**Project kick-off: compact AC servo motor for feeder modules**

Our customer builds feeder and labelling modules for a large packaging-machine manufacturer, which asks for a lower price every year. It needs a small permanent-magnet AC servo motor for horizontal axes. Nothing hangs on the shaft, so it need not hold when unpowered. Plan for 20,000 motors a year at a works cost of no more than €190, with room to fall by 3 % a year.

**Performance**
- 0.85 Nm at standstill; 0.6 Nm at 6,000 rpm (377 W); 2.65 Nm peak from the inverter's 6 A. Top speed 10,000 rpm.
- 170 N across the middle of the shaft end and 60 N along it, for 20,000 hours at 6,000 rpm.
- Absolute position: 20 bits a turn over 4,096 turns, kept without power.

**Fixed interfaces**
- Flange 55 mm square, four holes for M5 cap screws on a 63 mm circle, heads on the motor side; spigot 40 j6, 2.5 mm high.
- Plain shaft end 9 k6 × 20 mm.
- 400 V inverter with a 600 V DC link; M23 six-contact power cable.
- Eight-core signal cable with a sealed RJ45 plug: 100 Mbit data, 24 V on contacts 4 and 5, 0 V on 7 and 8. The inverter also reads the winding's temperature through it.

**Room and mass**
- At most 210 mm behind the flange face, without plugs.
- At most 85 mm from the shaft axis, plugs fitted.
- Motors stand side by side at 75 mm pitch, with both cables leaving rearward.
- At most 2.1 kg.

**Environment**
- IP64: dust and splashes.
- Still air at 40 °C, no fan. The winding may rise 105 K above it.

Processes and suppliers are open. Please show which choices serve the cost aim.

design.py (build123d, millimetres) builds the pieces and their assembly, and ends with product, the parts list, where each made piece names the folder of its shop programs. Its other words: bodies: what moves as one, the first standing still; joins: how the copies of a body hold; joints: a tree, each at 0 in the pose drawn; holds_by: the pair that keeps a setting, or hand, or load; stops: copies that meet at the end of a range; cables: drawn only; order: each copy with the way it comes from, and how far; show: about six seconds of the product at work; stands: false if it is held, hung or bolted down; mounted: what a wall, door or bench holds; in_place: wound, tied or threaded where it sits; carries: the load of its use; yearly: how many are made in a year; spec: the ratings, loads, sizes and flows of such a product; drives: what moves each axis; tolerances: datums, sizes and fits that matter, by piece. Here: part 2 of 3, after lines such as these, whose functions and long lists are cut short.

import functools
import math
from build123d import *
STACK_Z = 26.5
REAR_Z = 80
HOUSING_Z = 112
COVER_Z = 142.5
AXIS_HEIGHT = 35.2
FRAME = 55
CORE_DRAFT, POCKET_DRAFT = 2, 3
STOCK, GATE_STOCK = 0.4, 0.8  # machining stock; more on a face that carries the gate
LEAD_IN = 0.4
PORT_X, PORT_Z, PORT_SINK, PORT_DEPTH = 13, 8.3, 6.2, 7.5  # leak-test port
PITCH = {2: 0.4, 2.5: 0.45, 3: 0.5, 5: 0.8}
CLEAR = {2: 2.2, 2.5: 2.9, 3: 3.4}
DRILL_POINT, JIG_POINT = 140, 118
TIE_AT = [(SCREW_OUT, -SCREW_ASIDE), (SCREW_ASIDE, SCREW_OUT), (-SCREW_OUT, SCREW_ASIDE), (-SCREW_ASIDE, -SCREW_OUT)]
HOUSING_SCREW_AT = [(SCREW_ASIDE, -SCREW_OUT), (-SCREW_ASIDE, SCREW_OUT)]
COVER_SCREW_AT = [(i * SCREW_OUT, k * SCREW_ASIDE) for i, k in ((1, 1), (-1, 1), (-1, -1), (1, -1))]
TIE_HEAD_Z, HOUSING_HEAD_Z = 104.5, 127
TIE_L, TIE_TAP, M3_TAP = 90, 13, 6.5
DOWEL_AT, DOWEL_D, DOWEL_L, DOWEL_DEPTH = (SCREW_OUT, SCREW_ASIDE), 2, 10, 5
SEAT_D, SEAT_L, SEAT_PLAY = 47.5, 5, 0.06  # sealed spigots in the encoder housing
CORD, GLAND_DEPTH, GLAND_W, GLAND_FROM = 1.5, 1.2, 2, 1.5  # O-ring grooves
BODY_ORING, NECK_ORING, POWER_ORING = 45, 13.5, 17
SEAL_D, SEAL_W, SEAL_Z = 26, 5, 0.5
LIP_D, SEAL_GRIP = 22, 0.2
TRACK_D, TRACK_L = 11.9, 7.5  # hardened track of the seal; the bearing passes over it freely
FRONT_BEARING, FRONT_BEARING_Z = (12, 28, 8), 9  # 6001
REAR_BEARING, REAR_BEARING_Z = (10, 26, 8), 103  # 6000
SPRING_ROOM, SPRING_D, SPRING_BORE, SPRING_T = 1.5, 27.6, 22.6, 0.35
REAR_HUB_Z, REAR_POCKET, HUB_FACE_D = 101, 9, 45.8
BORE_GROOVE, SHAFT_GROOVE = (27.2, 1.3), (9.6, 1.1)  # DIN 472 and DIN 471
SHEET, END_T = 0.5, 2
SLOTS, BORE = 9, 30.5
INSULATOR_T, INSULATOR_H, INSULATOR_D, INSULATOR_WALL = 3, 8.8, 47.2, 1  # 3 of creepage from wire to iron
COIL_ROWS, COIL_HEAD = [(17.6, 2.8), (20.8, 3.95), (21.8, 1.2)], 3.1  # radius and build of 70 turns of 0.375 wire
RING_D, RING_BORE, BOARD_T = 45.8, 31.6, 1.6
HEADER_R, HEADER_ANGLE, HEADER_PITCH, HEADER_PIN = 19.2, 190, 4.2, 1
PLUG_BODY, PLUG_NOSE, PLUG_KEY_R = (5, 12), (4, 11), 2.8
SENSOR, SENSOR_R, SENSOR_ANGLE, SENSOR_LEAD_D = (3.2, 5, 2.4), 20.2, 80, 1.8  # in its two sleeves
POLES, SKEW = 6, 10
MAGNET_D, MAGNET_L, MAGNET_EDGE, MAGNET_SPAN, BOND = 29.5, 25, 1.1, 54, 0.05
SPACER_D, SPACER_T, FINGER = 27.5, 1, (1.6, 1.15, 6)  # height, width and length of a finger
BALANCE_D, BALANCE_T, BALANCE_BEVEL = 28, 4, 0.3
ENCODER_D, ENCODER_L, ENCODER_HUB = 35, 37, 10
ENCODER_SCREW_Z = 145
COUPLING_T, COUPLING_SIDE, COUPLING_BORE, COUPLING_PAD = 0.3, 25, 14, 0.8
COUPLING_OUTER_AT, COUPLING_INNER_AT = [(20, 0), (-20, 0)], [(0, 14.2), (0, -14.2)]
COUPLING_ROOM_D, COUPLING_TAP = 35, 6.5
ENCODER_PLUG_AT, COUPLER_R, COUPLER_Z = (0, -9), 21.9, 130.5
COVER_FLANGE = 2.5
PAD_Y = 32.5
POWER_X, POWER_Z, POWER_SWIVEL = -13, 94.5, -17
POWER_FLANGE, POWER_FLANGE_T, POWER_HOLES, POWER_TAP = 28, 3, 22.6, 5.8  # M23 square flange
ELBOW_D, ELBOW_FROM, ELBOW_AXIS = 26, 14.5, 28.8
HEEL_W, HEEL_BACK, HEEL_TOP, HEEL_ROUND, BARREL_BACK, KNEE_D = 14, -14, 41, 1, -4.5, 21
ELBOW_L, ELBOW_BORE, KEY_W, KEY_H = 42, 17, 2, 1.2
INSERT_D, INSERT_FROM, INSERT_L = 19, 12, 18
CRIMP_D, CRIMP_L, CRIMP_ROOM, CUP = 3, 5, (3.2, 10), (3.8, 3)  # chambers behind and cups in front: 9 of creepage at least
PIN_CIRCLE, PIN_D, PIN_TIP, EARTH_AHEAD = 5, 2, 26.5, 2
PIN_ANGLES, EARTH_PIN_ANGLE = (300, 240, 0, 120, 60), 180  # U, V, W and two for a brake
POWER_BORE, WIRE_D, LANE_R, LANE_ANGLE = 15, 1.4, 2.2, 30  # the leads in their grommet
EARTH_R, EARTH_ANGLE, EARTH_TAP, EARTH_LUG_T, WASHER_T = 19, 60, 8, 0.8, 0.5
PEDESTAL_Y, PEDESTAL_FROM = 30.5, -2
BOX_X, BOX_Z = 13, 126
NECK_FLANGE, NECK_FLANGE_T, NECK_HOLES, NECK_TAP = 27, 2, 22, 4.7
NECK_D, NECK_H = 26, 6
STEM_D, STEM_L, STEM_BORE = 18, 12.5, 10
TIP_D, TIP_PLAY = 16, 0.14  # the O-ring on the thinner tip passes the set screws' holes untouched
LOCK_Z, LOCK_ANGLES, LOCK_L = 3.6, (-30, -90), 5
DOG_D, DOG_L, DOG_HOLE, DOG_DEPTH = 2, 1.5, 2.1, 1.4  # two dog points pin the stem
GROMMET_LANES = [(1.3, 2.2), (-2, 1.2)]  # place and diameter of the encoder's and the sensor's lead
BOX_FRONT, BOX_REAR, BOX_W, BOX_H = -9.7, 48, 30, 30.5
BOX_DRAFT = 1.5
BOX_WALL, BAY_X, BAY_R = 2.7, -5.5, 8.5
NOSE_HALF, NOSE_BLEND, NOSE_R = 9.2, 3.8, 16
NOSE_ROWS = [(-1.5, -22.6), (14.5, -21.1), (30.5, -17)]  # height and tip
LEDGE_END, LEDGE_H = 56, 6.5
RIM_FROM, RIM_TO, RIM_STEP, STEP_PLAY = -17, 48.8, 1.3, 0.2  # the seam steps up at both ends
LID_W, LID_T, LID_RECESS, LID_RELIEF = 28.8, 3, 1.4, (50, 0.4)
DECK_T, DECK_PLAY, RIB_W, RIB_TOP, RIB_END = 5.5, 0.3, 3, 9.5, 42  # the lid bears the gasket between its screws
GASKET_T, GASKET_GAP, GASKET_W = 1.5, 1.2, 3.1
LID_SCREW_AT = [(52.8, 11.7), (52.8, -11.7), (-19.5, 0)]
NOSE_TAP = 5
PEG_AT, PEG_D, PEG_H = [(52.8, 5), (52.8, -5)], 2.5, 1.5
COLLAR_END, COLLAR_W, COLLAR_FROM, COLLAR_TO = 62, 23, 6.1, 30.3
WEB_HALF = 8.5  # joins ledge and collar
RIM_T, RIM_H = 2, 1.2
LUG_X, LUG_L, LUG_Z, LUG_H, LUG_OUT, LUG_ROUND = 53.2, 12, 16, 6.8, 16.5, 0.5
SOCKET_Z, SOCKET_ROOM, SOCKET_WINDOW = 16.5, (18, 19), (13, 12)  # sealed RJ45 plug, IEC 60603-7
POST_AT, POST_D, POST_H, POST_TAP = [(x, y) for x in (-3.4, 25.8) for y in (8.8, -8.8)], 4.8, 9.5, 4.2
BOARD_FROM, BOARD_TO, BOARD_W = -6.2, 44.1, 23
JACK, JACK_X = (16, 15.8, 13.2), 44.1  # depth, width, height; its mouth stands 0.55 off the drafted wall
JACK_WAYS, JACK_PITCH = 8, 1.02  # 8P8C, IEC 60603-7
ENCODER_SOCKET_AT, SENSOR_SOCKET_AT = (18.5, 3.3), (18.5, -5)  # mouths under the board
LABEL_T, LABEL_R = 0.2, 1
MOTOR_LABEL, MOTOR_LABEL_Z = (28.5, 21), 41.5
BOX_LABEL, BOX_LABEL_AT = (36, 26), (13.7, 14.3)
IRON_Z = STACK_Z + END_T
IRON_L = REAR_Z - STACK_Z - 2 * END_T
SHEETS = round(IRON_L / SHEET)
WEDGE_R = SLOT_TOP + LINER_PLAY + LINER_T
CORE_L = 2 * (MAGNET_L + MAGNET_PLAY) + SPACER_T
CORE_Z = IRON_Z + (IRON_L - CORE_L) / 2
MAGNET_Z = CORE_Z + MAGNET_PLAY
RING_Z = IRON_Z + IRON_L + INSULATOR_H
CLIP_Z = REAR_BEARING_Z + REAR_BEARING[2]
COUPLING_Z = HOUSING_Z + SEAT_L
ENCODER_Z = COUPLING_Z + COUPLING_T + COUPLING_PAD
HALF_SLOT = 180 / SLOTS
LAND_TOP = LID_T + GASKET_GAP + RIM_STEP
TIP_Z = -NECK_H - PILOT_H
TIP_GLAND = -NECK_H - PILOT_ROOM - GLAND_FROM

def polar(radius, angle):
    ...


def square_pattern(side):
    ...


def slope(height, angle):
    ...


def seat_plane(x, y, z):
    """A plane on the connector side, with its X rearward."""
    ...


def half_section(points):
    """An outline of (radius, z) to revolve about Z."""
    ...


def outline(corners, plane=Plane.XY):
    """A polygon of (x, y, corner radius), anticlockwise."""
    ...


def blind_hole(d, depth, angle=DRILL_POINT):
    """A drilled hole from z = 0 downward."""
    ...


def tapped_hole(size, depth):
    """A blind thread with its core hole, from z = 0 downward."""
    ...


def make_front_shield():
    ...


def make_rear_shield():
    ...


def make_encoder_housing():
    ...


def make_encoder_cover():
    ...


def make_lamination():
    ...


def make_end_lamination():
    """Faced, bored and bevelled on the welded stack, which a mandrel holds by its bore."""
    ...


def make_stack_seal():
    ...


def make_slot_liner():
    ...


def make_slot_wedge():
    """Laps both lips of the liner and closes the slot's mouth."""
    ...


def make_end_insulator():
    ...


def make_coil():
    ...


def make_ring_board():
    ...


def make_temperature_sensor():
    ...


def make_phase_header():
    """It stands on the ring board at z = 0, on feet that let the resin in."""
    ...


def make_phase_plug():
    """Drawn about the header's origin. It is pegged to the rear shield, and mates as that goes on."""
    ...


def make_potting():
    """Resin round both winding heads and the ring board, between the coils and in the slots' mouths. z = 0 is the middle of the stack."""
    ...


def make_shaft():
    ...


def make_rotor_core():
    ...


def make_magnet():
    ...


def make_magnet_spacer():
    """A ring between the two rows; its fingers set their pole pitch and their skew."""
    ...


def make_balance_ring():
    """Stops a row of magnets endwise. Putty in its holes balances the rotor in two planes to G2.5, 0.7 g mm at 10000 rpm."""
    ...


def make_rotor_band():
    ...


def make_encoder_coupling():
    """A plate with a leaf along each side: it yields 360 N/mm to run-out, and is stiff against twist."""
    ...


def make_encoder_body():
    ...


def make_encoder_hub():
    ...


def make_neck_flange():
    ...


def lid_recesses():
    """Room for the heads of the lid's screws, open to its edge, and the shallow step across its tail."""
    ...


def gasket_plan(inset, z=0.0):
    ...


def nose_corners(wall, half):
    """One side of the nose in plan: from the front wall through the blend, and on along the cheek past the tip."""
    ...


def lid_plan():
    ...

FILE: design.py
@functools.cache
def cast_box_lid():
    front, rear, lean = RIM_FROM - STEP_PLAY, RIM_TO + STEP_PLAY, slope(LAND_TOP - LID_T, POCKET_DRAFT)
    with BuildPart() as casting:
        extrude(lid_plan(), LAND_TOP, taper=CORE_DRAFT)
        # Bed of the gasket, between the lands that the screws draw tight
        with BuildSketch(Plane.XZ):
            Polygon((front, LID_T), (rear, LID_T), (rear + lean, LAND_TOP), (front - lean, LAND_TOP), align=None)
        extrude(amount=BOX_W, both=True, mode=Mode.SUBTRACT)
        add(lid_recesses(), mode=Mode.SUBTRACT)
        with BuildSketch(Plane.XY.offset(LAND_TOP)):
            with Locations(*PEG_AT):
                Circle(PEG_D / 2 - 0.1)
        extrude(amount=PEG_H, taper=5)
        with BuildSketch(Plane.XY.offset(LID_T)):
            with Locations(*POST_AT):
                Circle(POST_D / 2)
        extrude(amount=POST_H + STOCK, taper=1.5)
        # A deck that locates the gasket, and two ribs along the posts
        extrude(gasket_plan(GASKET_W + DECK_PLAY, LID_T), DECK_T - LID_T, taper=POCKET_DRAFT)
        with BuildSketch(Plane.XY.offset(DECK_T)):
            with Locations(*[((x + RIB_END) / 2, y) for x, y in POST_AT[:2]]):
                SlotCenterToCenter(RIB_END - POST_AT[0][0], RIB_W)
        extrude(amount=RIB_TOP - DECK_T, taper=1.5)
        stem, tip, bore = STEM_D / 2 + 0.2, TIP_D / 2 + 0.2, STEM_BORE / 2
        revolve(half_section([(0, 0), (stem + 0.3, 0), (stem, TIP_Z - STOCK), (tip + 0.2, TIP_Z - STOCK), (tip, -STEM_L), (0, -STEM_L)]), Axis.Z)
        revolve(half_section([(0, -STEM_L), (bore + 0.3, -STEM_L), (bore - 0.3, LID_T - 0.6), (bore + 0.3, DECK_T), (0, DECK_T)]),
                Axis.Z, mode=Mode.SUBTRACT)
    return casting.part


def make_box_lid():
    stem, tip, floor, posts = (STEM_D - SEAT_PLAY) / 2, (TIP_D - TIP_PLAY) / 2, TIP_D / 2 - GLAND_DEPTH, LID_T + POST_H
    with BuildPart() as lid:
        add(cast_box_lid())
        revolve(half_section([(stem + 2, 0), (stem, 0), (stem, TIP_Z + LEAD_IN), (stem - LEAD_IN, TIP_Z), (tip, TIP_Z), (tip, TIP_GLAND),
                              (floor, TIP_GLAND), (floor, TIP_GLAND - GLAND_W), (tip, TIP_GLAND - GLAND_W), (tip, LEAD_IN - STEM_L),
                              (tip - LEAD_IN, -STEM_L), (0, -STEM_L), (0, -STEM_L - 1), (stem + 2, -STEM_L - 1)]), Axis.Z, mode=Mode.SUBTRACT)
        with Locations(*[Plane((*polar(STEM_D / 2, angle), LOCK_Z - NECK_H), z_dir=(*polar(1, angle), 0)) for angle in LOCK_ANGLES]):
            add(blind_hole(DOG_HOLE, DOG_DEPTH, JIG_POINT), mode=Mode.SUBTRACT)
        with Locations(*LID_SCREW_AT):
            Hole(CLEAR[2.5] / 2)
        split(bisect_by=Plane.XY.offset(posts), keep=Keep.BOTTOM)  # the bare posts earth the cable's screen
        with Locations(*[(x, y, posts) for x, y in POST_AT]):
            add(tapped_hole(2, POST_TAP), mode=Mode.SUBTRACT)
    return lid.part


def make_neck_grommet():
    """Slit along one side, it closes round both leads once their plugs are through the stem; its web grips them."""
    bore, outside, end, web = 3.8, STEM_BORE / 2 - 0.2, -STEM_L - 0.5, 3
    with BuildPart() as grommet:
        revolve(outline([(bore, end, 0.4), (outside, end, 0.4), (outside, DECK_T, 0), (outside + 1.7, DECK_T, 0), (outside + 1.7, DECK_T + 1, 0.4),
                         (bore, DECK_T + 1, 1.5), (bore, 0, 0), (0, 0, 0), (0, -web, 0), (bore, -web, 0)], Plane.XZ), Axis.Z)
        for y, diameter in GROMMET_LANES:
            with Locations((0, y)):
                Hole(diameter / 2)
    return grommet.part


def make_box_gasket():
    with BuildPart() as gasket:
        with BuildSketch():
            add(gasket_plan(0))
            add(gasket_plan(GASKET_W), mode=Mode.SUBTRACT)
        extrude(amount=GASKET_T)
    return gasket.part


def collar_section(x, grow):
    """Outside of the socket collar, crowned a little toward the parting in its middle."""
    half, low, high = COLLAR_W / 2 + grow, COLLAR_FROM - grow, COLLAR_TO + grow
    lean = slope(half, BOX_DRAFT)
    return outline([(0, low, 0), (half, low + lean, 7 + grow), (half, high - lean, 1.5 + grow),
                    (0, high, 0), (-half, high - lean, 1.5 + grow), (-half, low + lean, 7 + grow)], Plane.YZ.offset(x))


def box_nose():
    """Flat cheeks that blend into the front wall, and a crowned front that leans back."""
    wall, end = BOX_FRONT + slope(BOX_W / 2, BOX_DRAFT), BOX_W / 2 - 1
    side = [(BAY_X, end, 0), *nose_corners(wall, end)]
    with BuildPart() as nose:
        for z, tip in NOSE_ROWS:
            with BuildSketch(Plane.XY.offset(z)):
                with Locations((tip + NOSE_R, 0)):
                    Circle(NOSE_R)
        loft()
        extrude(outline(side + [(x, -y, radius) for x, y, radius in reversed(side)]), BOX_H, both=True, mode=Mode.INTERSECT)
        for way in (1, -1):
            split(bisect_by=Plane((0, 0, BOX_H - 1.5), z_dir=(0, *polar(1, 90 + way * BOX_DRAFT))), keep=Keep.BOTTOM)
    return nose.part


def box_skin():
    front, rear, step = RIM_FROM - GATE_STOCK, RIM_TO + GATE_STOCK, RIM_STEP - GATE_STOCK
    side = [(BOX_FRONT, -2, 0), (LEDGE_END, -2, 0), (LEDGE_END, LEDGE_H, 1.5), (BOX_REAR, LEDGE_H, 0.8), (BOX_REAR, BOX_H, 1.5), (BOX_FRONT, BOX_H, 1.5)]
    with BuildPart() as skin:
        extrude(outline(side, Plane.XZ), BOX_W / 2, taper=BOX_DRAFT)
        fillet(skin.edges().group_by(Axis.Y)[0], 0.8)
        with BuildSketch(Plane.XZ):  # latch lug for the plug
            with Locations((LUG_X, LUG_Z)):
                RectangleRounded(LUG_L + 0.6, LUG_H + 0.6, 1.2)
        extrude(amount=LUG_OUT, taper=BOX_DRAFT)
        fillet(skin.edges().group_by(Axis.Y)[0], LUG_ROUND)
        with BuildSketch(Plane.XZ):
            with Locations((BOX_REAR, LEDGE_H)):
                Rectangle(2 * (LEDGE_END - BOX_REAR - 1.5), 4)
        extrude(amount=WEB_HALF, taper=BOX_DRAFT)
        mirror(about=Plane.XZ)
        add(box_nose())
        extrude(collar_section(BOX_REAR - 1, 0), COLLAR_END - BOX_REAR)
        extrude(collar_section(COLLAR_END - RIM_T, RIM_H), RIM_T)
        with BuildSketch(Plane.XZ):  # the stepped rim, with its stock
            Polygon((front, -GATE_STOCK), (rear, -GATE_STOCK), (rear, step), (2 * rear, step), (2 * rear, 2 * BOX_H),
                    (2 * front, 2 * BOX_H), (2 * front, step), (front, step), align=None)
        extrude(amount=BOX_W, both=True, taper=BOX_DRAFT, mode=Mode.INTERSECT)
    return skin.part


def box_hollow():
    """The room in the box, with its bay in the nose."""
    with BuildPart() as room:
        with BuildSketch(Plane.XY.offset(-1)) as plan:
            with Locations(((BOX_FRONT + BOX_REAR) / 2, 0)):
                RectangleRounded(BOX_REAR - BOX_FRONT - 2 * BOX_WALL, BOX_W - 2 * BOX_WALL, 2)
            with Locations((BAY_X, 0)):
                Circle(BAY_R)
            fillet([v for v in plan.vertices() if abs(math.hypot(v.X - BAY_X, v.Y) - BAY_R) < 0.01 and abs(v.Y) > 1], 1)
        extrude(amount=BOX_H + 1 - BOX_WALL)
        draft(room.faces().filter_by(Plane.XY, reverse=True), Plane.XY.offset(-1), BOX_DRAFT)
        fillet(room.edges().group_by(Axis.Z)[-1], 0.8)
    return room.part


def socket_hollow():
    """The room for the plug's shroud, and the window to the jack."""
    with BuildPart() as room:
        with BuildSketch(Plane.YZ.offset(COLLAR_END)):
            with Locations((0, SOCKET_Z + 1.5)):
                RectangleRounded(*SOCKET_ROOM, 4)
        extrude(amount=BOX_REAR - 1 - COLLAR_END, taper=CORE_DRAFT)
        with BuildSketch(Plane.YZ.offset(BOX_REAR - 1)):
            with Locations((0, SOCKET_Z)):
                RectangleRounded(*SOCKET_WINDOW, 1)
        extrude(amount=-BOX_WALL, taper=CORE_DRAFT)
    return room.part


@functools.cache
def cast_box_body():
    with BuildPart() as casting:
        add(box_skin())
        add(box_hollow(), mode=Mode.SUBTRACT)
        add(socket_hollow(), mode=Mode.SUBTRACT)
    return casting.part


def make_box_body():
    with BuildPart() as box:
        add(cast_box_body())
        split(bisect_by=Plane.XY)
        with BuildSketch():
            with Locations((RIM_FROM - BOX_W / 2, 0), (RIM_TO + BOX_W / 2, 0)):
                Rectangle(BOX_W, 2 * BOX_W)
        extrude(amount=RIM_STEP, mode=Mode.SUBTRACT)
        with BuildSketch():
            with Locations(*LID_SCREW_AT[:2]):
                Circle(1.25)
        extrude(amount=LEDGE_H, mode=Mode.SUBTRACT)
        with Locations(Pos(*LID_SCREW_AT[2], RIM_STEP) * Rot(180, 0, 0)):
            add(tapped_hole(2.5, NOSE_TAP), mode=Mode.SUBTRACT)
        with Locations(*[Pos(x, y, RIM_STEP) * Rot(180, 0, 0) for x, y in PEG_AT]):
            add(blind_hole(PEG_D, PEG_H + 0.5), mode=Mode.SUBTRACT)
    return box.part


def make_interface_board():
    with BuildPart() as board:
        with BuildSketch():
            with Locations(((BOARD_FROM + BOARD_TO) / 2, 0)):
                RectangleRounded(BOARD_TO - BOARD_FROM, BOARD_W, 1)
            with Locations(*POST_AT):
                Circle(CLEAR[2] / 2, mode=Mode.SUBTRACT)
        extrude(amount=BOARD_T)
    return board.part


def make_signal_jack():
    """Its mouth lies at x = 0 and takes an IEC 60603-7 plug, latch toward the board; contact 1 lies toward -Y."""
    depth, width, height = JACK
    with BuildPart() as jack:
        Box(depth, width, height, align=(Align.MAX, Align.CENTER, Align.MIN))
        with BuildSketch(Plane.YZ):
            for w, h, z in ((11.9, 6.9, 8), (6.3, 1.6, 3.8), (4.1, 1.6, 2.3)):
                with Locations((0, z)):
                    Rectangle(w, h)
        extrude(amount=2 - depth, mode=Mode.SUBTRACT)
        with Locations((-9, 0, 11.2)):  # contacts
            with GridLocations(0, JACK_PITCH, 1, JACK_WAYS):
                Box(10, 0.45, 0.8)
    return jack.part


def make_socket(ways):
    """Side-entry header of 1 mm pitch; its mouth lies at x = 0."""
    with BuildPart() as socket:
        Box(4.3, ways + 2, 2.9, align=(Align.MIN, Align.CENTER, Align.CENTER))
        Box(6, ways + 1.1, 2.1, mode=Mode.SUBTRACT)
    return socket.part


def make_sensor_coupler():
    """A two-way socket with an adhesive pad, which lies in the bore of the encoder housing."""
    socket = make_socket(2)
    size = socket.bounding_box().size
    with BuildPart() as coupler:
        with BuildSketch(Plane.YZ):
            with Locations((0, -COUPLER_R)):
                Circle(SEAT_D / 2)
            with Locations((0, size.Z)):
                Rectangle(size.Y, size.Z, mode=Mode.INTERSECT)
        extrude(amount=size.X)
        add(socket)
    return coupler.part


def make_plug(ways):
    with BuildPart() as plug:
        Box(3, ways + 1, 2, align=(Align.MIN, Align.CENTER, Align.CENTER))
        Box(2, ways + 1.8, 2.6, align=(Align.MAX, Align.CENTER, Align.CENTER))
    return plug.part


def make_label(size):
    with BuildPart() as label:
        with BuildSketch():
            RectangleRounded(*size, LABEL_R)
        extrude(amount=LABEL_T)
    return label.part


def make_motor_label():
    return make_label(MOTOR_LABEL)


def make_box_label():
    return make_label(BOX_LABEL)


# Power connector: M23 x 1, size 1

def make_power_flange():
    radius = ELBOW_D / 2
    with BuildPart() as flange:
        with BuildSketch():
            RectangleRounded(POWER_FLANGE, POWER_FLANGE, 2.7)
            with Locations(*square_pattern(POWER_HOLES)):
                Circle(CLEAR[3] / 2, mode=Mode.SUBTRACT)
        extrude(amount=POWER_FLANGE_T)
        revolve(half_section([(0, POWER_FLANGE_T), (radius - 0.8, POWER_FLANGE_T), (radius - 0.8, 7), (radius, 7.8), (radius, ELBOW_FROM - 2.5),
                              (radius - 0.6, ELBOW_FROM - 2), (radius - 0.6, ELBOW_FROM - 0.05), (10, ELBOW_FROM - 0.05), (10, ELBOW_FROM + 1),
                              (11, ELBOW_FROM + 1), (11, ELBOW_FROM + 3), (0, ELBOW_FROM + 3)]), Axis.Z)
        Hole(POWER_BORE / 2)
        with BuildSketch():
            Circle((POWER_ORING + CORD + GLAND_W) / 2)
            Circle((POWER_ORING + CORD - GLAND_W) / 2, mode=Mode.SUBTRACT)
        extrude(amount=GLAND_DEPTH, mode=Mode.SUBTRACT)
    return flange.part


def mitred(radius, start, end):
    """An upright and a level cylinder that meet in a mitre."""
    mitre = Plane((0, 0, ELBOW_AXIS), z_dir=(1, 0, 1))
    with BuildPart() as upright:
        with BuildSketch(Plane.XY.offset(start)):
            Circle(radius)
        extrude(amount=ELBOW_AXIS + radius + 1 - start)
        split(bisect_by=mitre, keep=Keep.BOTTOM)
    with BuildPart() as elbow:
        with BuildSketch(Plane((end, 0, ELBOW_AXIS), x_dir=(0, 0, -1), z_dir=(1, 0, 0))):
            Circle(radius)
        extrude(amount=-end - radius - 1)
        split(bisect_by=mitre)
        add(upright.part)
    return elbow.part


def make_power_elbow():
    radius, back = ELBOW_D / 2, Plane((0, 0, ELBOW_AXIS), z_dir=(-1, 0, 1))
    with BuildPart() as tail:  # the barrel runs on over the upright's axis
        with BuildSketch(Plane((0, 0, ELBOW_AXIS), x_dir=(0, 0, -1), z_dir=(1, 0, 0))):
            Circle(radius)
        extrude(amount=BARREL_BACK)
        split(bisect_by=back)
    with BuildPart() as heel:
        with BuildSketch(Plane.XY.offset(ELBOW_FROM + 1)):
            SlotOverall(-2 * HEEL_BACK, HEEL_W)
        extrude(amount=HEEL_TOP - ELBOW_FROM - 1)
        fillet(heel.edges().group_by(Axis.Z)[-1], HEEL_ROUND)
        split(bisect_by=Plane.YZ.offset(BARREL_BACK), keep=Keep.BOTTOM)
    with BuildPart() as elbow:
        add(mitred(radius, ELBOW_FROM, ELBOW_L))
        chamfer(elbow.edges().sort_by(Axis.Z)[0], 0.6)
        with BuildSketch(Plane.XZ):
            Polygon((0, ELBOW_AXIS), (0, 2 * ELBOW_AXIS), (-ELBOW_D, 2 * ELBOW_AXIS), (-ELBOW_D, ELBOW_AXIS - ELBOW_D), align=None)
        extrude(amount=ELBOW_D, both=True, mode=Mode.SUBTRACT)
        add([tail.part, heel.part, mitred(KNEE_D / 2, ELBOW_FROM, ELBOW_L)])
        barrel = [(15, radius), (15.6, 12.4), (22, 12.4), (22, 10.8), (24, 10.8), (24.7, 11.5), (33, 11.5), (34, 10.5),
                  (ELBOW_L - LEAD_IN, 10.5), (ELBOW_L, 10.5 - LEAD_IN), (ELBOW_L, radius + 1), (15, radius + 1)]
        revolve(half_section([(x, ELBOW_AXIS + r) for x, r in barrel]), Axis((0, 0, ELBOW_AXIS), (1, 0, 0)), mode=Mode.SUBTRACT)
        add(mitred(ELBOW_BORE / 2, ELBOW_FROM, ELBOW_L), mode=Mode.SUBTRACT)
        with BuildSketch(Plane((INSERT_FROM, 0, ELBOW_AXIS), x_dir=(0, 0, -1), z_dir=(1, 0, 0))):  # seat of the insert, with its key
            Circle(INSERT_D / 2)
            with PolarLocations(INSERT_D / 2, 1, EARTH_PIN_ANGLE):
                Rectangle(2 * KEY_H, KEY_W, mode=Mode.SUBTRACT)
        extrude(amount=ELBOW_L, mode=Mode.SUBTRACT)
        revolve(half_section([(0, ELBOW_FROM), (10.04, ELBOW_FROM), (10.04, ELBOW_FROM + 0.96), (11.04, ELBOW_FROM + 0.96),
                              (11.04, ELBOW_FROM + 3.04), (0, ELBOW_FROM + 3.04)]), Axis.Z, mode=Mode.SUBTRACT)
    return elbow.part


def make_power_insert():
    with BuildPart() as insert:
        with BuildSketch():
            Circle(INSERT_D / 2)
            with PolarLocations(PIN_CIRCLE, 6):
                Circle(PIN_D / 2, mode=Mode.SUBTRACT)
            with PolarLocations(INSERT_D / 2, 1, EARTH_PIN_ANGLE):
                Rectangle(2 * KEY_H + 0.2, KEY_W + 0.2, mode=Mode.SUBTRACT)
        extrude(amount=INSERT_L)
        for z, (diameter, depth) in ((0, CRIMP_ROOM), (INSERT_L - CUP[1], CUP)):
            with BuildSketch(Plane.XY.offset(z)):
                with PolarLocations(PIN_CIRCLE, 6):
                    Circle(diameter / 2)
            extrude(amount=depth, mode=Mode.SUBTRACT)
        with BuildSketch():  # room of the earth spring
            with PolarLocations((PIN_CIRCLE + INSERT_D / 2) / 2, 1, EARTH_PIN_ANGLE):
                Rectangle(INSERT_D / 2 - PIN_CIRCLE, KEY_W - 0.2)
        extrude(amount=CRIMP_ROOM[1], mode=Mode.SUBTRACT)
    return insert.part


def make_contact(tip):
    shoulder = CRIMP_ROOM[1]
    with BuildPart() as pin:
        revolve(half_section([(0, shoulder - CRIMP_L), (CRIMP_D / 2, shoulder - CRIMP_L), (CRIMP_D / 2, shoulder), (PIN_D / 2, shoulder),
                              (PIN_D / 2, tip - 1), (0.4, tip), (0, tip)]), Axis.Z)
    return pin.part


def make_earth_spring():
    """Bonds the shell to the earth contact: drawn 0.2 into the elbow's key."""
    strip, foot, crown, end = 0.25, PIN_CIRCLE + CRIMP_D / 2, INSERT_D / 2 - KEY_H + 0.2, CRIMP_ROOM[1]
    inside = [(foot, end), (foot, end - 3), (crown - strip, 1.5), (crown - strip - 0.6, 0.3)]
    with BuildPart() as spring:
        extrude(half_section(inside + [(r + strip, z) for r, z in reversed(inside)]), KEY_W / 2 - 0.1, both=True)
    return spring.part


def make_power_grommet():
    """Slit to each hole, it closes round the four leads and grips them, so that the swivel twists them and not their joints."""
    with BuildPart() as grommet:
        with BuildSketch():
            Circle(POWER_BORE / 2 + 0.1)
            with PolarLocations(LANE_R, 4, LANE_ANGLE):
                Circle(WIRE_D / 2, mode=Mode.SUBTRACT)
        extrude(amount=5)
        chamfer(grommet.edges().filter_by(GeomType.CIRCLE).group_by(SortBy.RADIUS)[-1], LEAD_IN)
    return grommet.part


def make_earth_lug():
    with BuildPart() as lug:
        with BuildSketch():
            Circle(2.8)
            Rectangle(5, 2, align=(Align.MIN, Align.CENTER))
            Circle(1.6, mode=Mode.SUBTRACT)
        extrude(amount=EARTH_LUG_T)
        with BuildSketch(Plane.YZ.offset(3.6)):
            with Locations((0, 1.4)):
                Circle(1.3)
        extrude(amount=3.4)
    return lug.part


# Standard parts

def make_cap_screw(d, length):
    head, key = {2: (3.8, 1.5), 2.5: (4.5, 2), 3: (5.5, 2.5)}[d]
    with BuildPart() as screw:
        revolve(half_section([(0, -length), (0.38 * d, -length), (d / 2, 0.12 * d - length), (d / 2, 0), (head / 2, 0),
                              (head / 2, 0.9 * d), (head / 2 - 0.1 * d, d), (0, d)]), Axis.Z)
        with BuildSketch(Plane.XY.offset(d)):
            RegularPolygon(key / 2, 6, major_radius=False)
        extrude(amount=-0.55 * d, mode=Mode.SUBTRACT)
    return screw.part


def make_button_screw(d, length):
    head, height, key = {2.5: (4.7, 1.4, 1.5), 3: (5.7, 1.65, 2)}[d]
    with BuildPart() as screw:
        with BuildSketch(Plane.XZ):
            with BuildLine():
                shank = Polyline((0.6 * key, height), (0, height), (0, -length), (0.38 * d, -length), (d / 2, 0.12 * d - length),
                                 (d / 2, 0), (head / 2, 0), (head / 2, 0.15 * height))
                RadiusArc(shank @ 1, shank @ 0, -0.5 * head)
            make_face()
        revolve(axis=Axis.Z)
        with BuildSketch(Plane.XY.offset(height)):
            RegularPolygon(key / 2, 6, major_radius=False)
        extrude(amount=-0.6 * height, mode=Mode.SUBTRACT)
    return screw.part


def make_set_screw(d, length):
    with BuildPart() as screw:
        revolve(half_section([(0, -length), (0.38 * d, -length), (d / 2, 0.12 * d - length), (d / 2, 0), (0, 0)]), Axis.Z)
        with BuildSketch():
            RegularPolygon(d / 4, 6, major_radius=False)
        extrude(amount=-2, mode=Mode.SUBTRACT)
    return screw.part


def make_lock_screw():
    with BuildPart() as screw:
        add(make_set_screw(3, LOCK_L - DOG_L))
        with BuildSketch(Plane.XY.offset(-LOCK_L)):
            Circle(DOG_D / 2)
        extrude(amount=DOG_L)
    return screw.part


def make_bearing_ring(size, outer):
    bore, outside, width = size
    race = bore + 0.32 * (outside - bore)
    with BuildPart() as ring:
        with BuildSketch():
            Circle((outside if outer else race) / 2)
            Circle((race + 0.1 if outer else bore) / 2, mode=Mode.SUBTRACT)
        extrude(amount=width)
        chamfer(ring.edges().filter_by(GeomType.CIRCLE).group_by(SortBy.RADIUS)[-1 if outer else 0], 0.3)
        with BuildSketch(Plane.XZ):  # the row of balls in the inner raceway
            with Locations(((bore + outside) / 4, width / 2)):
                Circle(0.3 * width - 0.02 * outer)
        revolve(axis=Axis.Z, mode=Mode.ADD if outer else Mode.SUBTRACT)
        if outer:  # the seals lie below the faces
            with Locations((0, 0, 0), (0, 0, width)):
                Cylinder(outside / 2 - 2, 0.6, mode=Mode.SUBTRACT)
    return ring.part


def make_wave_spring():
    """Three waves, drawn 0.1 into the shoulder and into the bearing; 860 MPa as fitted."""
    rise = (SPRING_ROOM + 0.2 - SPRING_T) / 2
    with BuildPart() as spring:
        rims = [Edge.make_spline([Vector(*polar(diameter / 2, angle), rise * (1 + math.cos(math.radians(3 * angle))) - 0.1)
                                  for angle in range(0, 360, 10)], periodic=True) for diameter in (SPRING_BORE, SPRING_D)]
        extrude(Face.make_surface_from_curves(*rims), SPRING_T, dir=(0, 0, 1))
    return spring.part


def make_earth_washer():
    with BuildPart() as washer:
        with BuildSketch():
            Circle(3)
            Circle(1.6, mode=Mode.SUBTRACT)
            with PolarLocations(3, 9):
                Rectangle(1.4, 0.3, mode=Mode.SUBTRACT)
        extrude(amount=WASHER_T)
    return washer.part


def make_circlip(seat_d, free_d, thickness):
    """A retaining ring from its groove's diameter to its free edge, with two eyes."""
    eye = (free_d + 0.3 * (seat_d - free_d)) / 2 + math.copysign(0.4, free_d - seat_d)
    with BuildPart() as clip:
        with BuildSketch():
            Circle(max(seat_d, free_d) / 2)
            Circle(min(seat_d, free_d) / 2, mode=Mode.SUBTRACT)
            with Locations(*[polar(eye, math.degrees(side * 2.2 / eye)) for side in (1, -1)]):
                Circle(1.4)
                Circle(0.7, mode=Mode.SUBTRACT)
            Rectangle(seat_d, 2, align=(Align.MIN, Align.CENTER), mode=Mode.SUBTRACT)
        extrude(amount=thickness)
    return clip.part

def make_shaft_seal():
    shaft, outer = TRACK_D / 2, (SEAL_D + SEAL_GRIP) / 2
    with BuildPart() as seal:
        revolve(half_section([(shaft + 0.5, 0), (outer, 0), (outer, SEAL_W - 0.5), (outer - 0.5, SEAL_W), (outer - 1.6, SEAL_W), (outer - 1.6, 1.4),
                              (shaft + 1.8, 1.4), (shaft + 1.8, 4), (shaft + 0.6, 4), (shaft, 3.2), (shaft, 2.8), (shaft + 0.7, 1)]), Axis.Z)
    return seal.part


def make_oring(bore):
    with BuildPart() as ring:
        Torus((bore + CORD) / 2, CORD / 2)
    return ring.part


# Places
MOTOR = Pos(0, 0, AXIS_HEIGHT) * Rot(0, -90, 0)
FLIP = Rot(180, 0, 0)
POWER = MOTOR * seat_plane(POWER_X, PAD_Y, POWER_Z).location
ELBOW = POWER * Rot(0, 0, POWER_SWIVEL)
INSERT = ELBOW * Pos(INSERT_FROM, 0, ELBOW_AXIS) * Rot(0, 90, 0)
NECK = MOTOR * seat_plane(BOX_X, PEDESTAL_Y, BOX_Z).location
LID = NECK * Pos(0, 0, NECK_H)
BOX = LID * Pos(0, 0, LID_T + GASKET_GAP)
BOARD = LID * Pos(0, 0, LID_T + POST_H)
ENCODER_SOCKET, SENSOR_SOCKET = (BOARD * Pos(x, y, -1.45) for x, y in (ENCODER_SOCKET_AT, SENSOR_SOCKET_AT))
ENCODER_PLUG = MOTOR * Pos(*ENCODER_PLUG_AT, ENCODER_Z + ENCODER_L) * Rot(0, 90, 0)
COUPLER = MOTOR * seat_plane(0, COUPLER_R, COUPLER_Z).location * Rot(0, 0, 180)
PHASES = MOTOR * Rot(0, 0, HEADER_ANGLE) * Pos(HEADER_R, 0, RING_Z + BOARD_T)
EARTH = MOTOR * Pos(*polar(EARTH_R, EARTH_ANGLE), REAR_HUB_Z) * Rot(0, 0, 190) * FLIP


def station(z, x=0, y=0):
    return MOTOR * Pos(x, y, z)


if __name__ == "__main__":
    lamination, end_lamination, liner, insulator, coil = make_lamination(), make_end_lamination(), make_slot_liner(), make_end_insulator(), make_coil()
    wedge, balance_ring = make_slot_wedge(), make_balance_ring()
    magnet, pin, body_oring, encoder_plug = make_magnet(), make_contact(PIN_TIP), make_oring(BODY_ORING), make_plug(6)
    tie_screw, housing_screw, m3_screw = make_cap_screw(3, TIE_L), make_cap_screw(3, 20), make_cap_screw(3, 8)
    cover_screw, small_screw, neck_screw = make_button_screw(3, 8), make_button_screw(2.5, 8), make_cap_screw(2.5, 6)
    board_screw, lock_screw, sensor_plug = make_cap_screw(2, 5), make_lock_screw(), make_plug(2)
    with BuildPart() as dowel:
        Cylinder(DOWEL_D / 2, DOWEL_L, align=(Align.CENTER, Align.CENTER, Align.MIN))
        chamfer(dowel.edges().filter_by(GeomType.CIRCLE), 0.2)
    teeth = [Rot(0, 0, k * 360 / SLOTS) for k in range(SLOTS)]
    assembly = Compound(children=[
        station(0) * make_front_shield(),  # Front shield-1
        station(IRON_Z) * FLIP * end_lamination,  # End lamination-1
        station(IRON_Z + IRON_L) * end_lamination,  # End lamination-2
        *[station(IRON_Z + k * SHEET) * lamination for k in range(SHEETS)],  # Lamination
        station(STACK_Z) * make_stack_seal(),  # Stack seal-1
        *[station(IRON_Z - INSULATOR_T) * tooth * Rot(0, 0, HALF_SLOT) * liner for tooth in teeth],  # Slot liner
        station(IRON_Z) * FLIP * insulator,  # End insulator-1
        station(IRON_Z + IRON_L) * insulator,  # End insulator-2
        *[station(IRON_Z + IRON_L / 2) * tooth * coil for tooth in teeth],  # Coil
        *[station(IRON_Z + IRON_L / 2) * tooth * Rot(0, 0, HALF_SLOT) * Pos(WEDGE_R, 0) * Rot(0, 90, 0) * wedge for tooth in teeth],  # Slot wedge
        station(IRON_Z + IRON_L + INSULATOR_T + COIL_HEAD) * Rot(0, 0, SENSOR_ANGLE) * Pos(SENSOR_R, 0) * make_temperature_sensor(),  # Temperature sensor-1
        station(RING_Z) * make_ring_board(),  # Ring board-1
        PHASES * make_phase_header(),  # Phase header-1
        PHASES * make_phase_plug(),  # Phase plug-1
        station(IRON_Z + IRON_L / 2) * make_potting(),  # Potting-1
        station(REAR_Z) * make_rear_shield(),  # Rear shield-1
        station(HOUSING_Z) * make_encoder_housing(),  # Encoder housing-1
        station(COVER_Z) * make_encoder_cover(),  # Encoder cover-1
        station(0) * make_shaft(),  # Shaft-1
        station(CORE_Z) * make_rotor_core(),  # Rotor core-1
        *[station(z) * balance_ring for z in (CORE_Z - BALANCE_T, CORE_Z + CORE_L)],  # Balance ring
        station(MAGNET_Z + MAGNET_L) * make_magnet_spacer(),  # Magnet spacer-1
        *[station(MAGNET_Z + row * (MAGNET_L + SPACER_T)) * Rot(0, 0, k * 360 / POLES + row * SKEW) * magnet for row in (0, 1) for k in range(POLES)],  # Magnet
        station(CORE_Z) * make_rotor_band(),  # Rotor band-1
        station(SEAL_Z) * make_shaft_seal(),  # Shaft seal-1
        station(FRONT_BEARING_Z - SPRING_ROOM) * make_wave_spring(),  # Wave spring-1
        station(FRONT_BEARING_Z) * make_bearing_ring(FRONT_BEARING, False),  # Front bearing inner-1
        station(FRONT_BEARING_Z) * make_bearing_ring(FRONT_BEARING, True),  # Front bearing outer-1
        station(REAR_BEARING_Z) * make_bearing_ring(REAR_BEARING, False),  # Rear bearing inner-1
        station(REAR_BEARING_Z) * make_bearing_ring(REAR_BEARING, True),  # Rear bearing outer-1
        station(CLIP_Z) * make_circlip(SHAFT_GROOVE[0], 13, 1),  # Shaft circlip-1
        station(CLIP_Z) * make_circlip(BORE_GROOVE[0], 22.4, 1.2),  # Bore circlip-1
        station(COUPLING_Z) * make_encoder_coupling(),  # Encoder coupling-1
        station(ENCODER_Z) * make_encoder_body(),  # Encoder body-1
        station(ENCODER_Z) * make_encoder_hub(),  # Encoder hub-1
        station(ENCODER_SCREW_Z) * make_cap_screw(3, 25),  # Encoder screw-1
        *[station(COUPLING_Z, x, y) * FLIP * neck_screw for x, y in COUPLING_INNER_AT],  # Coupling screw
        *[station(COUPLING_Z + COUPLING_T, x, y) * neck_screw for x, y in COUPLING_OUTER_AT],  # Coupling screw
        *[station(z, *DOWEL_AT) * dowel.part for z in (STACK_Z - DOWEL_DEPTH, REAR_Z + DOWEL_DEPTH - DOWEL_L, HOUSING_Z - DOWEL_DEPTH)],  # Dowel
        *[station(TIE_HEAD_Z, x, y) * tie_screw for x, y in TIE_AT],  # Tie screw
        *[station(HOUSING_HEAD_Z, x, y) * housing_screw for x, y in HOUSING_SCREW_AT],  # Housing screw
        *[station(COVER_Z + COVER_FLANGE, x, y) * cover_screw for x, y in COVER_SCREW_AT],  # Cover screw
        station(HOUSING_Z + GLAND_FROM + GLAND_W / 2) * body_oring,  # Body O-ring-1
        station(COVER_Z - GLAND_FROM - GLAND_W / 2) * body_oring,  # Body O-ring-2
        station(PORT_Z, PORT_X, 0.8 - FRAME / 2) * Rot(90, 0, 0) * make_set_screw(5, 5),  # Port plug-1
        station(MOTOR_LABEL_Z, FRAME / 2) * Rot(0, 90, 0) * make_motor_label(),  # Motor label-1
        EARTH * make_earth_lug(),  # Earth lug-1
        EARTH * Pos(0, 0, EARTH_LUG_T) * make_earth_washer(),  # Earth washer-1
        EARTH * Pos(0, 0, EARTH_LUG_T + WASHER_T) * m3_screw,  # Earth screw-1
        POWER * make_power_flange(),  # Power flange-1
        POWER * Pos(0, 0, GLAND_DEPTH / 2) * make_oring(POWER_ORING),  # Power O-ring-1
        *[POWER * Pos(x, y, POWER_FLANGE_T) * m3_screw for x, y in square_pattern(POWER_HOLES)],  # Power screw
        POWER * Pos(0, 0, 1) * make_power_grommet(),  # Power grommet-1
        ELBOW * make_power_elbow(),  # Power elbow-1
        INSERT * make_power_insert(),  # Power insert-1
        *[INSERT * Pos(*polar(PIN_CIRCLE, angle)) * pin for angle in PIN_ANGLES],  # Power pin
        INSERT * Pos(*polar(PIN_CIRCLE, EARTH_PIN_ANGLE)) * make_contact(PIN_TIP + EARTH_AHEAD),  # Earth pin-1
        INSERT * Rot(0, 0, EARTH_PIN_ANGLE) * make_earth_spring(),  # Earth spring-1
        NECK * make_neck_flange(),  # Neck flange-1
        *[NECK * Pos(x, y, NECK_FLANGE_T) * neck_screw for x, y in square_pattern(NECK_HOLES)],  # Neck screw
        *[NECK * Rot(0, 0, angle) * Pos(STEM_D / 2 - DOG_DEPTH + LOCK_L, 0, LOCK_Z) * Rot(0, 90, 0) * lock_screw for angle in LOCK_ANGLES],  # Lock screw
        LID * Pos(0, 0, TIP_GLAND - GLAND_W / 2) * make_oring(NECK_ORING),  # Neck O-ring-1
        LID * make_box_lid(),  # Box lid-1
        LID * make_neck_grommet(),  # Neck grommet-1
        LID * Pos(0, 0, LID_T + (GASKET_GAP - GASKET_T) / 2) * make_box_gasket(),  # Box gasket-1
        *[LID * Pos(x, y, LID_RECESS) * FLIP * small_screw for x, y in LID_SCREW_AT],  # Lid screw
        BOX * make_box_body(),  # Box body-1
        BOX * Pos(BOX_LABEL_AT[0], BOX_W / 2, BOX_LABEL_AT[1]) * Rot(-90, 0, 0) * make_box_label(),  # Box label-1
        BOARD * make_interface_board(),  # Interface board-1
        *[BOARD * Pos(x, y, BOARD_T) * board_screw for x, y in POST_AT],  # Board screw
        BOARD * Pos(JACK_X, 0, BOARD_T) * make_signal_jack(),  # Signal jack-1
        ENCODER_SOCKET * make_socket(6),  # Encoder socket-1
        SENSOR_SOCKET * make_socket(2),  # Sensor socket-1
        ENCODER_PLUG * encoder_plug,  # Encoder plug-1
        ENCODER_SOCKET * encoder_plug,  # Encoder plug-2
        SENSOR_SOCKET * sensor_plug,  # Sensor plug-1
        COUPLER * make_sensor_coupler(),  # Sensor coupler-1
        COUPLER * sensor_plug,  # Sensor plug-2
    ])

REAR, FRONT, OUT, IN, UP = [-1, 0, 0], [1, 0, 0], [0, 1, 0], [0, -1, 0], [0, 0, 1]
PAINT = "#43474b paint"  # anthracite, RAL 7016; sprayed on the whole motor with its flange face masked, here piece by piece
ENCODER = "absolute optical encoder 5 V, 20 bit a turn, 4096 turns, 35 x 37, blind hollow shaft 6"
RECEPTACLE = "M23 angled power receptacle 630 V 20 A, with its own friction swivel"
CONTACT_CARRIER = "M23 insulating insert 630 V, 5 ways and earth, with chambers and an earth spring to the shell"


def point(place, x=0, y=0, z=0):
    return [round(v, 2) for v in (place * Pos(x, y, z)).position]


def way(place, x, y, z):
    return [round(v, 4) for v in ((place * Pos(x, y, z)).position - place.position).normalized()]


def via(place, at, heading, body="frame"):
    return [body, point(place, *at), way(place, *heading)]


def copies(name, last, first=1):
    return [f"{name}-{k}" for k in range(first, last + 1)]


def put(names, side, travel):
    return {"put": [names] if isinstance(names, str) else names, "from": side, "travel": travel}


def made(folder, material, finish):
    return {"folder": folder, "material": material, "finish": finish}


def bought(name, material, finish, grams, **more):
    return {"bought": name, "material": material, "finish": finish, "grams": grams, **more}


def band(d, z, drawn_over, low, high):
    """The limits of the diameter d at z, as deviations from d; it is drawn so much over d."""
    return {"at": [(d + drawn_over) / 2, 0, z], "size": [round(low - drawn_over, 3), round(high - drawn_over, 3)]}


def power_lead(colour, pin_angle, lane, inside):
    """A 0.5 mm2 lead from its contact, down the elbow, through its lane of the grommet and through the window."""
    x, y = polar(PIN_CIRCLE, pin_angle)
    lane = polar(LANE_R, LANE_ANGLE + 90 * lane)
    return {"d": WIRE_D, "finish": f"{colour} plastic", "through": [
        via(INSERT, (x, y, CRIMP_ROOM[1] - CRIMP_L), (0, 0, -1), "elbow"), via(INSERT, (x, y, -1), (0, 0, -1), "elbow"),
        via(POWER, (*lane, ELBOW_FROM - 2), (0, 0, -1)), via(POWER, (*lane, -7), (0, 0, -1)), *inside]}


def phase_lead(colour, k):
    """U, V and W run side by side along the chamber's wall, into the end of the phase plug."""
    aside = (k - 1) * (WIRE_D + 0.1)
    return power_lead(colour, PIN_ANGLES[k], k + 1, [
        via(MOTOR, (*polar(HEADER_R + aside, 140), 96), (-0.45, -0.9, 0.25)), via(PHASES, (aside, -PLUG_BODY[1] / 2, 9.6), (0, 1, 0))])


STACK = ["End lamination-1", *copies("Lamination", SHEETS), "End lamination-2"]
COILS, LINERS, WEDGES = (copies(name, SLOTS) for name in ("Coil", "Slot liner", "Slot wedge"))
MAGNETS, PINS = copies("Magnet", 2 * POLES), [*copies("Power pin", len(PIN_ANGLES)), "Earth pin-1"]
BARREL = way(ELBOW, 1, 0, 0)
SWIVEL = (-251, 13.5)  # the bare elbow meets the box at both ends; with its plug on it comes to 10
(ENCODER_LANE, HARNESS_D), (SENSOR_LANE, PAIR_D) = GROMMET_LANES

product = {
    "name": "Compact AC servo motor, shaft height 28, 0.85 Nm",
    "yearly": 20000,
    "pieces": {
        "Front shield": made("front_shield", "aluminium A380", PAINT),
        "Rear shield": made("rear_shield", "aluminium A380", PAINT),
        "Encoder housing": made("encoder_housing", "aluminium A380", PAINT),
        "Encoder cover": made("encoder_cover", "aluminium A380", PAINT),
        "Neck flange": made("neck_flange", "aluminium A380", PAINT),
        "Box lid": made("box_lid", "aluminium A380", PAINT),
        "Box body": made("box_body", "aluminium A380", PAINT),
        "Lamination": made("lamination", "electrical steel M400-50A", "steel"),
        "End lamination": made("end_lamination", "steel DC01", "steel"),  # a solid ring outside the teeth, which centres a shield
        "Slot liner": made("slot_liner", "PET laminate with aramid faces", "#efe9d6 plastic"),  # class 155, as are the wedges
        "Slot wedge": made("slot_wedge", "PET laminate with aramid faces", "#efe9d6 plastic"),
        "End insulator": made("end_insulator", "PPS-GF40", "black plastic"),  # class 155, like the coils that it carries
        "Ring board": made("ring_board", "FR4", "green plastic"),
        "Interface board": made("interface_board", "FR4", "green plastic"),
        "Shaft": made("shaft", "alloy steel 42CrMo4", "steel"),
        "Rotor core": made("rotor_core", "free-cutting steel 11SMnPb30", "steel"),
        "Magnet spacer": made("magnet_spacer", "PBT-GF30 V0", "black plastic"),
        "Balance ring": made("balance_ring", "sintered bronze", "bronze"),
        "Encoder coupling": made("encoder_coupling", "stainless spring steel 301", "stainless steel"),
        "Box gasket": made("box_gasket", "rubber FKM", "#43474b rubber"),
        "Motor label": made("motor_label", "PET", "#43474b plastic"),
        "Box label": made("box_label", "PET", "#43474b plastic"),
        "Coil": bought("enamelled copper wire 0.375 grade 2, class 155, 70 turns, 1.4 ohm", "copper", "copper", 9),
        "Magnet": bought("NdFeB N38SH arc magnet 25 x 12 x 3", "NdFeB", "nickel", 5.4),
        "Rotor band": bought("aramid banding tape soaked in epoxy, wound 0.2 thick", "fabric", "#c9a63c plastic", 1.3, flexible=True),  # hard once cured
        "Stack seal": bought("epoxy sealing resin, run over the outside of the turning stack and cured", "epoxy resin", PAINT, 3.5),
        "Potting": bought("mineral-filled potting epoxy, class 155, cast under vacuum round a mandrel", "epoxy resin", "#8a4b2a plastic", 26),
        "Temperature sensor": bought("Pt1000 winding sensor, bead and leads in two sleeves: reinforced insulation, 6 kV", "ceramic", "white plastic", 0.1),
        "Phase header": bought("keyed board header, 3 ways at 4.2, 630 V 9 A, 150 C", "PPS-GF40", "black plastic", 0.6),
        "Phase plug": bought("keyed blind-mating plug with split pegs, 3 ways at 4.2, 630 V 9 A, 150 C", "PPS-GF40", "black plastic", 0.8),
        "Front bearing inner": {"bought": "BEARING 6001"},  # both bearings are 2RZ C3, greased for life
        "Front bearing outer": {"bought": "BEARING 6001"},
        "Rear bearing inner": {"bought": "BEARING 6000"},
        "Rear bearing outer": {"bought": "BEARING 6000"},
        "Shaft seal": bought("radial shaft seal 12 x 26 x 5 FKM", "rubber FKM", "black rubber", 3),
        "Wave spring": bought(f"wave spring washer {SPRING_D} x {SPRING_BORE} x {SPRING_T}, free 2.2, 40 N at {SPRING_ROOM}", "spring steel", "blackened steel", 0.55, flexible=True),
        "Shaft circlip": bought("circlip DIN 471 10 x 1", "spring steel", "blackened steel", 0.4, flexible=True),
        "Bore circlip": bought("circlip DIN 472 26 x 1.2", "spring steel", "blackened steel", 1.6, flexible=True),
        "Encoder body": bought(ENCODER, "aluminium", "aluminium", 85, threads=[
            {"male": False, "d": 2.5, "pitch": PITCH[2.5], "from": [x, y, -COUPLING_PAD], "to": [x, y, COUPLING_TAP - COUPLING_PAD]}
            for x, y in COUPLING_INNER_AT]),
        "Encoder hub": bought(ENCODER, "stainless steel", "stainless steel", 15),
        "Power flange": bought(RECEPTACLE, "zinc", PAINT, 30),
        "Power elbow": bought(RECEPTACLE, "zinc", PAINT, 60),  # its M23 x 1 thread is drawn plain
        "Power insert": bought(CONTACT_CARRIER, "PA6-GF30 V0", "black plastic", 5.8),
        "Earth spring": bought(CONTACT_CARRIER, "phosphor bronze", "tin", 0.05, flexible=True),
        "Power pin": bought("crimp contact pin 2 mm 20 A", "brass", "gold", 0.7),
        "Earth pin": bought("crimp contact pin 2 mm 20 A, long, first to make", "brass", "gold", 0.8),
        "Power grommet": bought("slit cable clamp grommet 15, for four leads", "silicone", "black rubber", 1, flexible=True),
        "Neck grommet": bought("slit flanged grommet 9.6 x 19.5, for two leads", "silicone", "black rubber", 0.8, flexible=True),
        "Earth lug": bought("ring terminal DIN 46234 3-1", "copper", "tin", 0.25),
        "Signal jack": bought("shielded RJ45 jack 8P8C, IEC 60603-7-3, side entry, latch down, 1.5 A a contact", "PBT", "nickel", 4),
        "Encoder socket": bought("side-entry header, 1 mm pitch, 6 ways, 125 C", "PA6", "#efe9d6 plastic", 0.2),
        "Sensor socket": bought("side-entry header, 1 mm pitch, 2 ways, 125 C", "PA6", "#efe9d6 plastic", 0.1),
        "Encoder plug": bought("keyed plug, 1 mm pitch, 6 ways, 125 C", "PBT", "white plastic", 0.1),
        "Sensor plug": bought("keyed plug, 1 mm pitch, 2 ways, 125 C", "PBT", "white plastic", 0.05),
        "Sensor coupler": bought("wire-to-wire housing for a two-way 1 mm plug, 125 C, with adhesive pad", "PA6", "#efe9d6 plastic", 0.1),
        "Body O-ring": {"bought": f"ORING {BODY_ORING}x{CORD}", "material": "rubber FKM"},
        "Neck O-ring": {"bought": f"ORING {NECK_ORING}x{CORD}", "material": "rubber FKM"},
        "Power O-ring": {"bought": f"ORING {POWER_ORING}x{CORD}", "material": "rubber FKM"},
        "Dowel": {"bought": f"ISO2338 {DOWEL_D}x{DOWEL_L}"},
        "Tie screw": bought(f"long cap screw M3 x {TIE_L} 8.8, thread 18 long", "steel", PAINT, 5.3, threads=[
            {"male": True, "d": 3, "pitch": PITCH[3], "from": [0, 0, 18 - TIE_L], "to": [0, 0, -TIE_L]}]),
        "Housing screw": {"bought": "ISO4762 M3x20", "finish": PAINT},
        "Cover screw": {"bought": "ISO7380 M3x8", "finish": PAINT},
        "Power screw": {"bought": "ISO4762 M3x8", "finish": PAINT},
        "Neck screw": {"bought": "ISO4762 M2.5x6", "finish": PAINT},
        "Lid screw": {"bought": "ISO7380 M2.5x8"},
        # The lock, earth, encoder, coupling and board screws have a locking patch
        "Lock screw": bought(f"dog-point set screw DIN 915 M3 x {LOCK_L}", "steel", "blackened steel", 0.15, threads=[
            {"male": True, "d": 3, "pitch": PITCH[3], "from": [0, 0, 0], "to": [0, 0, DOG_L - LOCK_L]}]),
        "Port plug": {"bought": "ISO4026 M5x5", "finish": "blackened steel"},  # set in thread sealant
        "Encoder screw": {"bought": "ISO4762 M3x25"},
        "Coupling screw": {"bought": "ISO4762 M2.5x6"},
        "Earth washer": bought("serrated lock washer DIN 6798 A 3.2", "spring steel", "zinc steel", 0.05),
        "Earth screw": {"bought": "ISO4762 M3x8"},
        "Board screw": {"bought": "ISO4762 M2x5"},
    },
    "bodies": {
        "frame": ["Front shield-1"],
        "rotor": ["Shaft-1", "Rotor core-1", *MAGNETS, "Magnet spacer-1", *copies("Balance ring", 2), "Rotor band-1",
                  "Front bearing inner-1", "Rear bearing inner-1", "Shaft circlip-1", "Encoder hub-1", "Encoder screw-1"],
        "elbow": ["Power elbow-1", "Power insert-1", "Earth spring-1", *PINS],
    },
    "joins": [
        *[[a, b, "weld"] for a, b in zip(STACK, STACK[1:])],  # a laser seam along each corner channel; it earths every sheet
        *[[liner, "End insulator-1", "glue"] for liner in LINERS],  # the potting resin wets all of the winding
        *[[wedge, liner, "glue"] for wedge, liner in zip(WEDGES, LINERS)],
        *[[coil, f"End insulator-{k}", "glue"] for coil in COILS for k in (1, 2)],
        ["End insulator-1", "Lamination-1", "glue"],
        ["End insulator-2", f"Lamination-{SHEETS}", "glue"],
        *[["Potting-1", f"End insulator-{k}", "glue"] for k in (1, 2)],
        ["Temperature sensor-1", "Coil-3", "glue"],
        *[[part, "Ring board-1", "solder"] for part in (*COILS, "Phase header-1")],
        ["Phase plug-1", "Rear shield-1", "press"],
        ["Phase plug-1", "Phase header-1", "press"],  # its sprung sockets float in their chambers and grip the three pins
        *[[part, "Shaft-1", "press"] for part in ("Rotor core-1", *copies("Balance ring", 2))],
        ["Magnet spacer-1", "Rotor core-1", "glue"],
        *[[magnet, "Rotor core-1", "glue"] for magnet in MAGNETS],
        *[["Rotor band-1", magnet, "glue"] for magnet in MAGNETS],
        ["Front bearing inner-1", "Shaft-1", "press"],
        ["Rear bearing inner-1", "Shaft-1", "press"],
        ["Shaft circlip-1", "Shaft-1", "snap"],
        ["Bore circlip-1", "Rear shield-1", "snap"],
        ["Shaft seal-1", "Front shield-1", "press"],
        ["Dowel-1", "Front shield-1", "press"],  # the dowels are tapped in, m6 in H7, and trapped by the next piece
        ["Dowel-2", "Rear shield-1", "press"],
        ["Dowel-3", "Rear shield-1", "press"],
        ["Power insert-1", "Power elbow-1", "press"],  # insert and contacts latch by lances of their own
        ["Power grommet-1", "Power flange-1", "press"],
        ["Neck grommet-1", "Box lid-1", "press"],
        *[[pin, "Power insert-1", "press"] for pin in PINS],
        *[[part, "Interface board-1", "solder"] for part in ("Signal jack-1", "Encoder socket-1", "Sensor socket-1")],
        ["Encoder plug-1", "Encoder body-1", "press"],  # the four plugs hold by friction ribs and pull out by hand
        ["Encoder plug-2", "Encoder socket-1", "press"],
        ["Sensor plug-1", "Sensor socket-1", "press"],
        ["Sensor plug-2", "Sensor coupler-1", "press"],
        ["Sensor coupler-1", "Encoder housing-1", "glue"],
        ["Stack seal-1", "Lamination-1", "glue"],  # it wets every sheet; anaerobic sealant, which leaves the faces metal to metal, closes both ends
        ["Motor label-1", "Stack seal-1", "glue"],
        ["Box label-1", "Box body-1", "glue"],
    ],
    "joints": [
        {"name": "shaft", "type": "hinge", "on": "frame", "moves": "rotor", "at": point(station(FRONT_BEARING_Z)), "axis": FRONT},
        {"name": "swivel", "type": "hinge", "on": "frame", "moves": "elbow", "at": point(POWER, z=ELBOW_FROM), "axis": OUT,
         "range": list(SWIVEL), "holds_by": ["Power flange-1", "Power elbow-1"]},  # set by hand
    ],
    "stops": [{"joint": "swivel", "at": end, "between": ["Power elbow-1", "Box body-1"]} for end in SWIVEL],
    "drives": [{"joint": "shaft", "by": ["Coil-1", "Magnet-1"], "rated": 0.6, "peak": 2.65, "speed": 36000, "brake": False}],
    # Rails and leads. The inverter, with its fuses, torque cut-off and temperature trip, stands in a cabinet.
    #   U, V, W: inverter on a 600 V link, 1.4 A rated, 6 A peak; M23 contacts, 0.5 mm2 leads, phase plug, ring board, three coils a phase in star
    #   Earth: the leading M23 contact, its spring to the elbow, green lead, ring lug on the bare hub of the rear shield, and by the faced
    #     end laminations and their seams to the stack; the two brake contacts stay empty
    #   24 V 0.1 A: the signal cable's spare pairs, RJ45 contacts 4 and 5 (plus) and 7 and 8 (0 V), fuse and diode on the interface board;
    #     data take contacts 1, 2, 3 and 6; the screen goes by two board screws to the lid
    #   5 V 0.3 A: step-down converter on the board; feeds the encoder by the six-core harness, with clock and data pairs to two RS-485 drivers
    #   3.3 V 0.17 A: regulator on the board; controller, line interface, memory, and the Pt1000's divider by the two-core lead
    # The leads are drawn without the slack that they have for plugging and the swivel
    "cables": [
        *[phase_lead(colour, k) for k, colour in enumerate(("black", "brown", "grey"))],
        power_lead("green", EARTH_PIN_ANGLE, 0, [via(MOTOR, (-6, 15.5, 98.6), (1, -0.6, 0.3)), via(EARTH, (7, 0, 1.4), (-1, 0, 0))]),
        {"d": HARNESS_D, "finish": "black plastic", "through": [
            via(ENCODER_PLUG, (-2, 0, 0), (-1, 0, 0)), via(MOTOR, (0.5, 5, 168), (0, 1, 0)), via(MOTOR, (1, 18.8, 156), (0, 0, -1)),
            via(MOTOR, (6, 18, 144), (0.6, -0.2, -1)), via(MOTOR, (12, 15.3, 134.5), (0.45, -0.1, -1)),
            via(LID, (0, ENCODER_LANE, -STEM_L), (0, 0, 1)), via(LID, (0, ENCODER_LANE, 2), (0, 0, 1)), via(ENCODER_SOCKET, (-2, 0, 0), (1, 0, 0))]},
        {"d": SENSOR_LEAD_D, "finish": "white plastic", "through": [
            via(MOTOR, (*polar(SENSOR_R, SENSOR_ANGLE), IRON_Z + IRON_L + INSULATOR_T + COIL_HEAD + SENSOR[2]), (0, 0, 1)),
            via(MOTOR, (*polar(SENSOR_R, SENSOR_ANGLE), COUPLING_Z), (0, 0, 1)), via(COUPLER, (4.3, 0, 0), (-1, 0, 0))]},
        {"d": PAIR_D, "finish": "white plastic", "through": [
            via(COUPLER, (-2, 0, 0), (-1, 0, 0)), via(MOTOR, (4.2, 20.4, 136.3), (1, -0.45, 0)), via(MOTOR, (8.6, 18.2, 131.5), (0.25, -0.1, -1)),
            via(LID, (0, SENSOR_LANE, -STEM_L), (0, 0, 1)), via(LID, (0, SENSOR_LANE, 2), (0, 0, 1)), via(SENSOR_SOCKET, (-2, 0, 0), (1, 0, 0))]},
    ],
    "order": [
        # Sheets are fed onto a mandrel by height, not by count. After welding, both ends are faced to 53.5 +-0.05 and bored true to the mandrel
        {"group": "stack", "steps": [{"put": STACK[:1]}, *[put(sheet, REAR, 5) for sheet in STACK[1:]]]},
        {"group": "stator", "steps": [
            {"put": ["@stack"]}, put("End insulator-1", FRONT, 10), put("End insulator-2", REAR, 10), put(LINERS, REAR, 65),
            {"put": COILS, "in_place": "wound"}, put(WEDGES, REAR, 65), put("Temperature sensor-1", REAR, 10),
            put("Ring board-1", REAR, 10), put("Phase header-1", REAR, 10),
            {"put": ["Potting-1"], "in_place": "poured"}, {"put": ["Stack seal-1"], "in_place": "poured"}]},  # bore, registers and end faces stay bare
        {"group": "rotor", "steps": [
            {"put": ["Shaft-1"]}, put("Balance ring-1", REAR, 105), put("Rotor core-1", REAR, 105), put("Magnet spacer-1", REAR, 80),
            put("Balance ring-2", REAR, 50),
            *[put(magnet, way(MOTOR, *polar(1, k * 360 / POLES + k // POLES * SKEW), 0), 10) for k, magnet in enumerate(MAGNETS)],
            {"put": ["Rotor band-1"], "in_place": "wound"},  # cured, then balanced
            put(["Front bearing inner-1", "Front bearing outer-1"], FRONT, 45)]},
        # The four leads come crimped at both ends. Sockets and lug pass the receptacle and the window; then the sockets latch into the phase plug
        {"group": "contacts", "steps": [{"put": ["Power insert-1", "Earth spring-1"]}, put(PINS, [-v for v in BARREL], 30)]},
        {"group": "receptacle", "steps": [
            {"put": ["Power flange-1", "Power elbow-1"]}, put("@contacts", BARREL, 35), put("Power grommet-1", IN, 10), put("Power O-ring-1", IN, 5)]},
        {"group": "rear shield", "steps": [
            {"put": ["Rear shield-1"]}, put("Dowel-2", FRONT, 10), put("Dowel-3", REAR, 15),
            put(["Rear bearing inner-1", "Rear bearing outer-1"], REAR, 20), put("Bore circlip-1", REAR, 20),
            put("@receptacle", OUT, 20), put(copies("Power screw", 3, 2), OUT, 50),
            {"put": ["Power screw-1"], "path": [[0, 9, 0], [0, 0, 50]]}, {"put": ["Power screw-4"], "path": [[0, 9, 0], [0, 0, -30]]},
            put("Phase plug-1", FRONT, 30), put("Earth lug-1", FRONT, 30), put("Earth washer-1", FRONT, 30), put("Earth screw-1", FRONT, 35),
            put("Body O-ring-1", REAR, 10), put("@rotor", FRONT, 55), put("Shaft circlip-1", REAR, 20)]},  # a sleeve backs the bearing's inner ring
        {"group": "encoder", "steps": [
            {"put": ["Encoder body-1", "Encoder hub-1"]}, put("Encoder coupling-1", FRONT, 10), put(copies("Coupling screw", 2), FRONT, 12)]},
        {"group": "cover", "steps": [{"put": ["Encoder cover-1"]}, put("Body O-ring-2", FRONT, 10)]},
        {"group": "lid", "steps": [{"put": ["Box lid-1"]}, put("Neck grommet-1", OUT, 20), put("Neck O-ring-1", IN, 10)]},
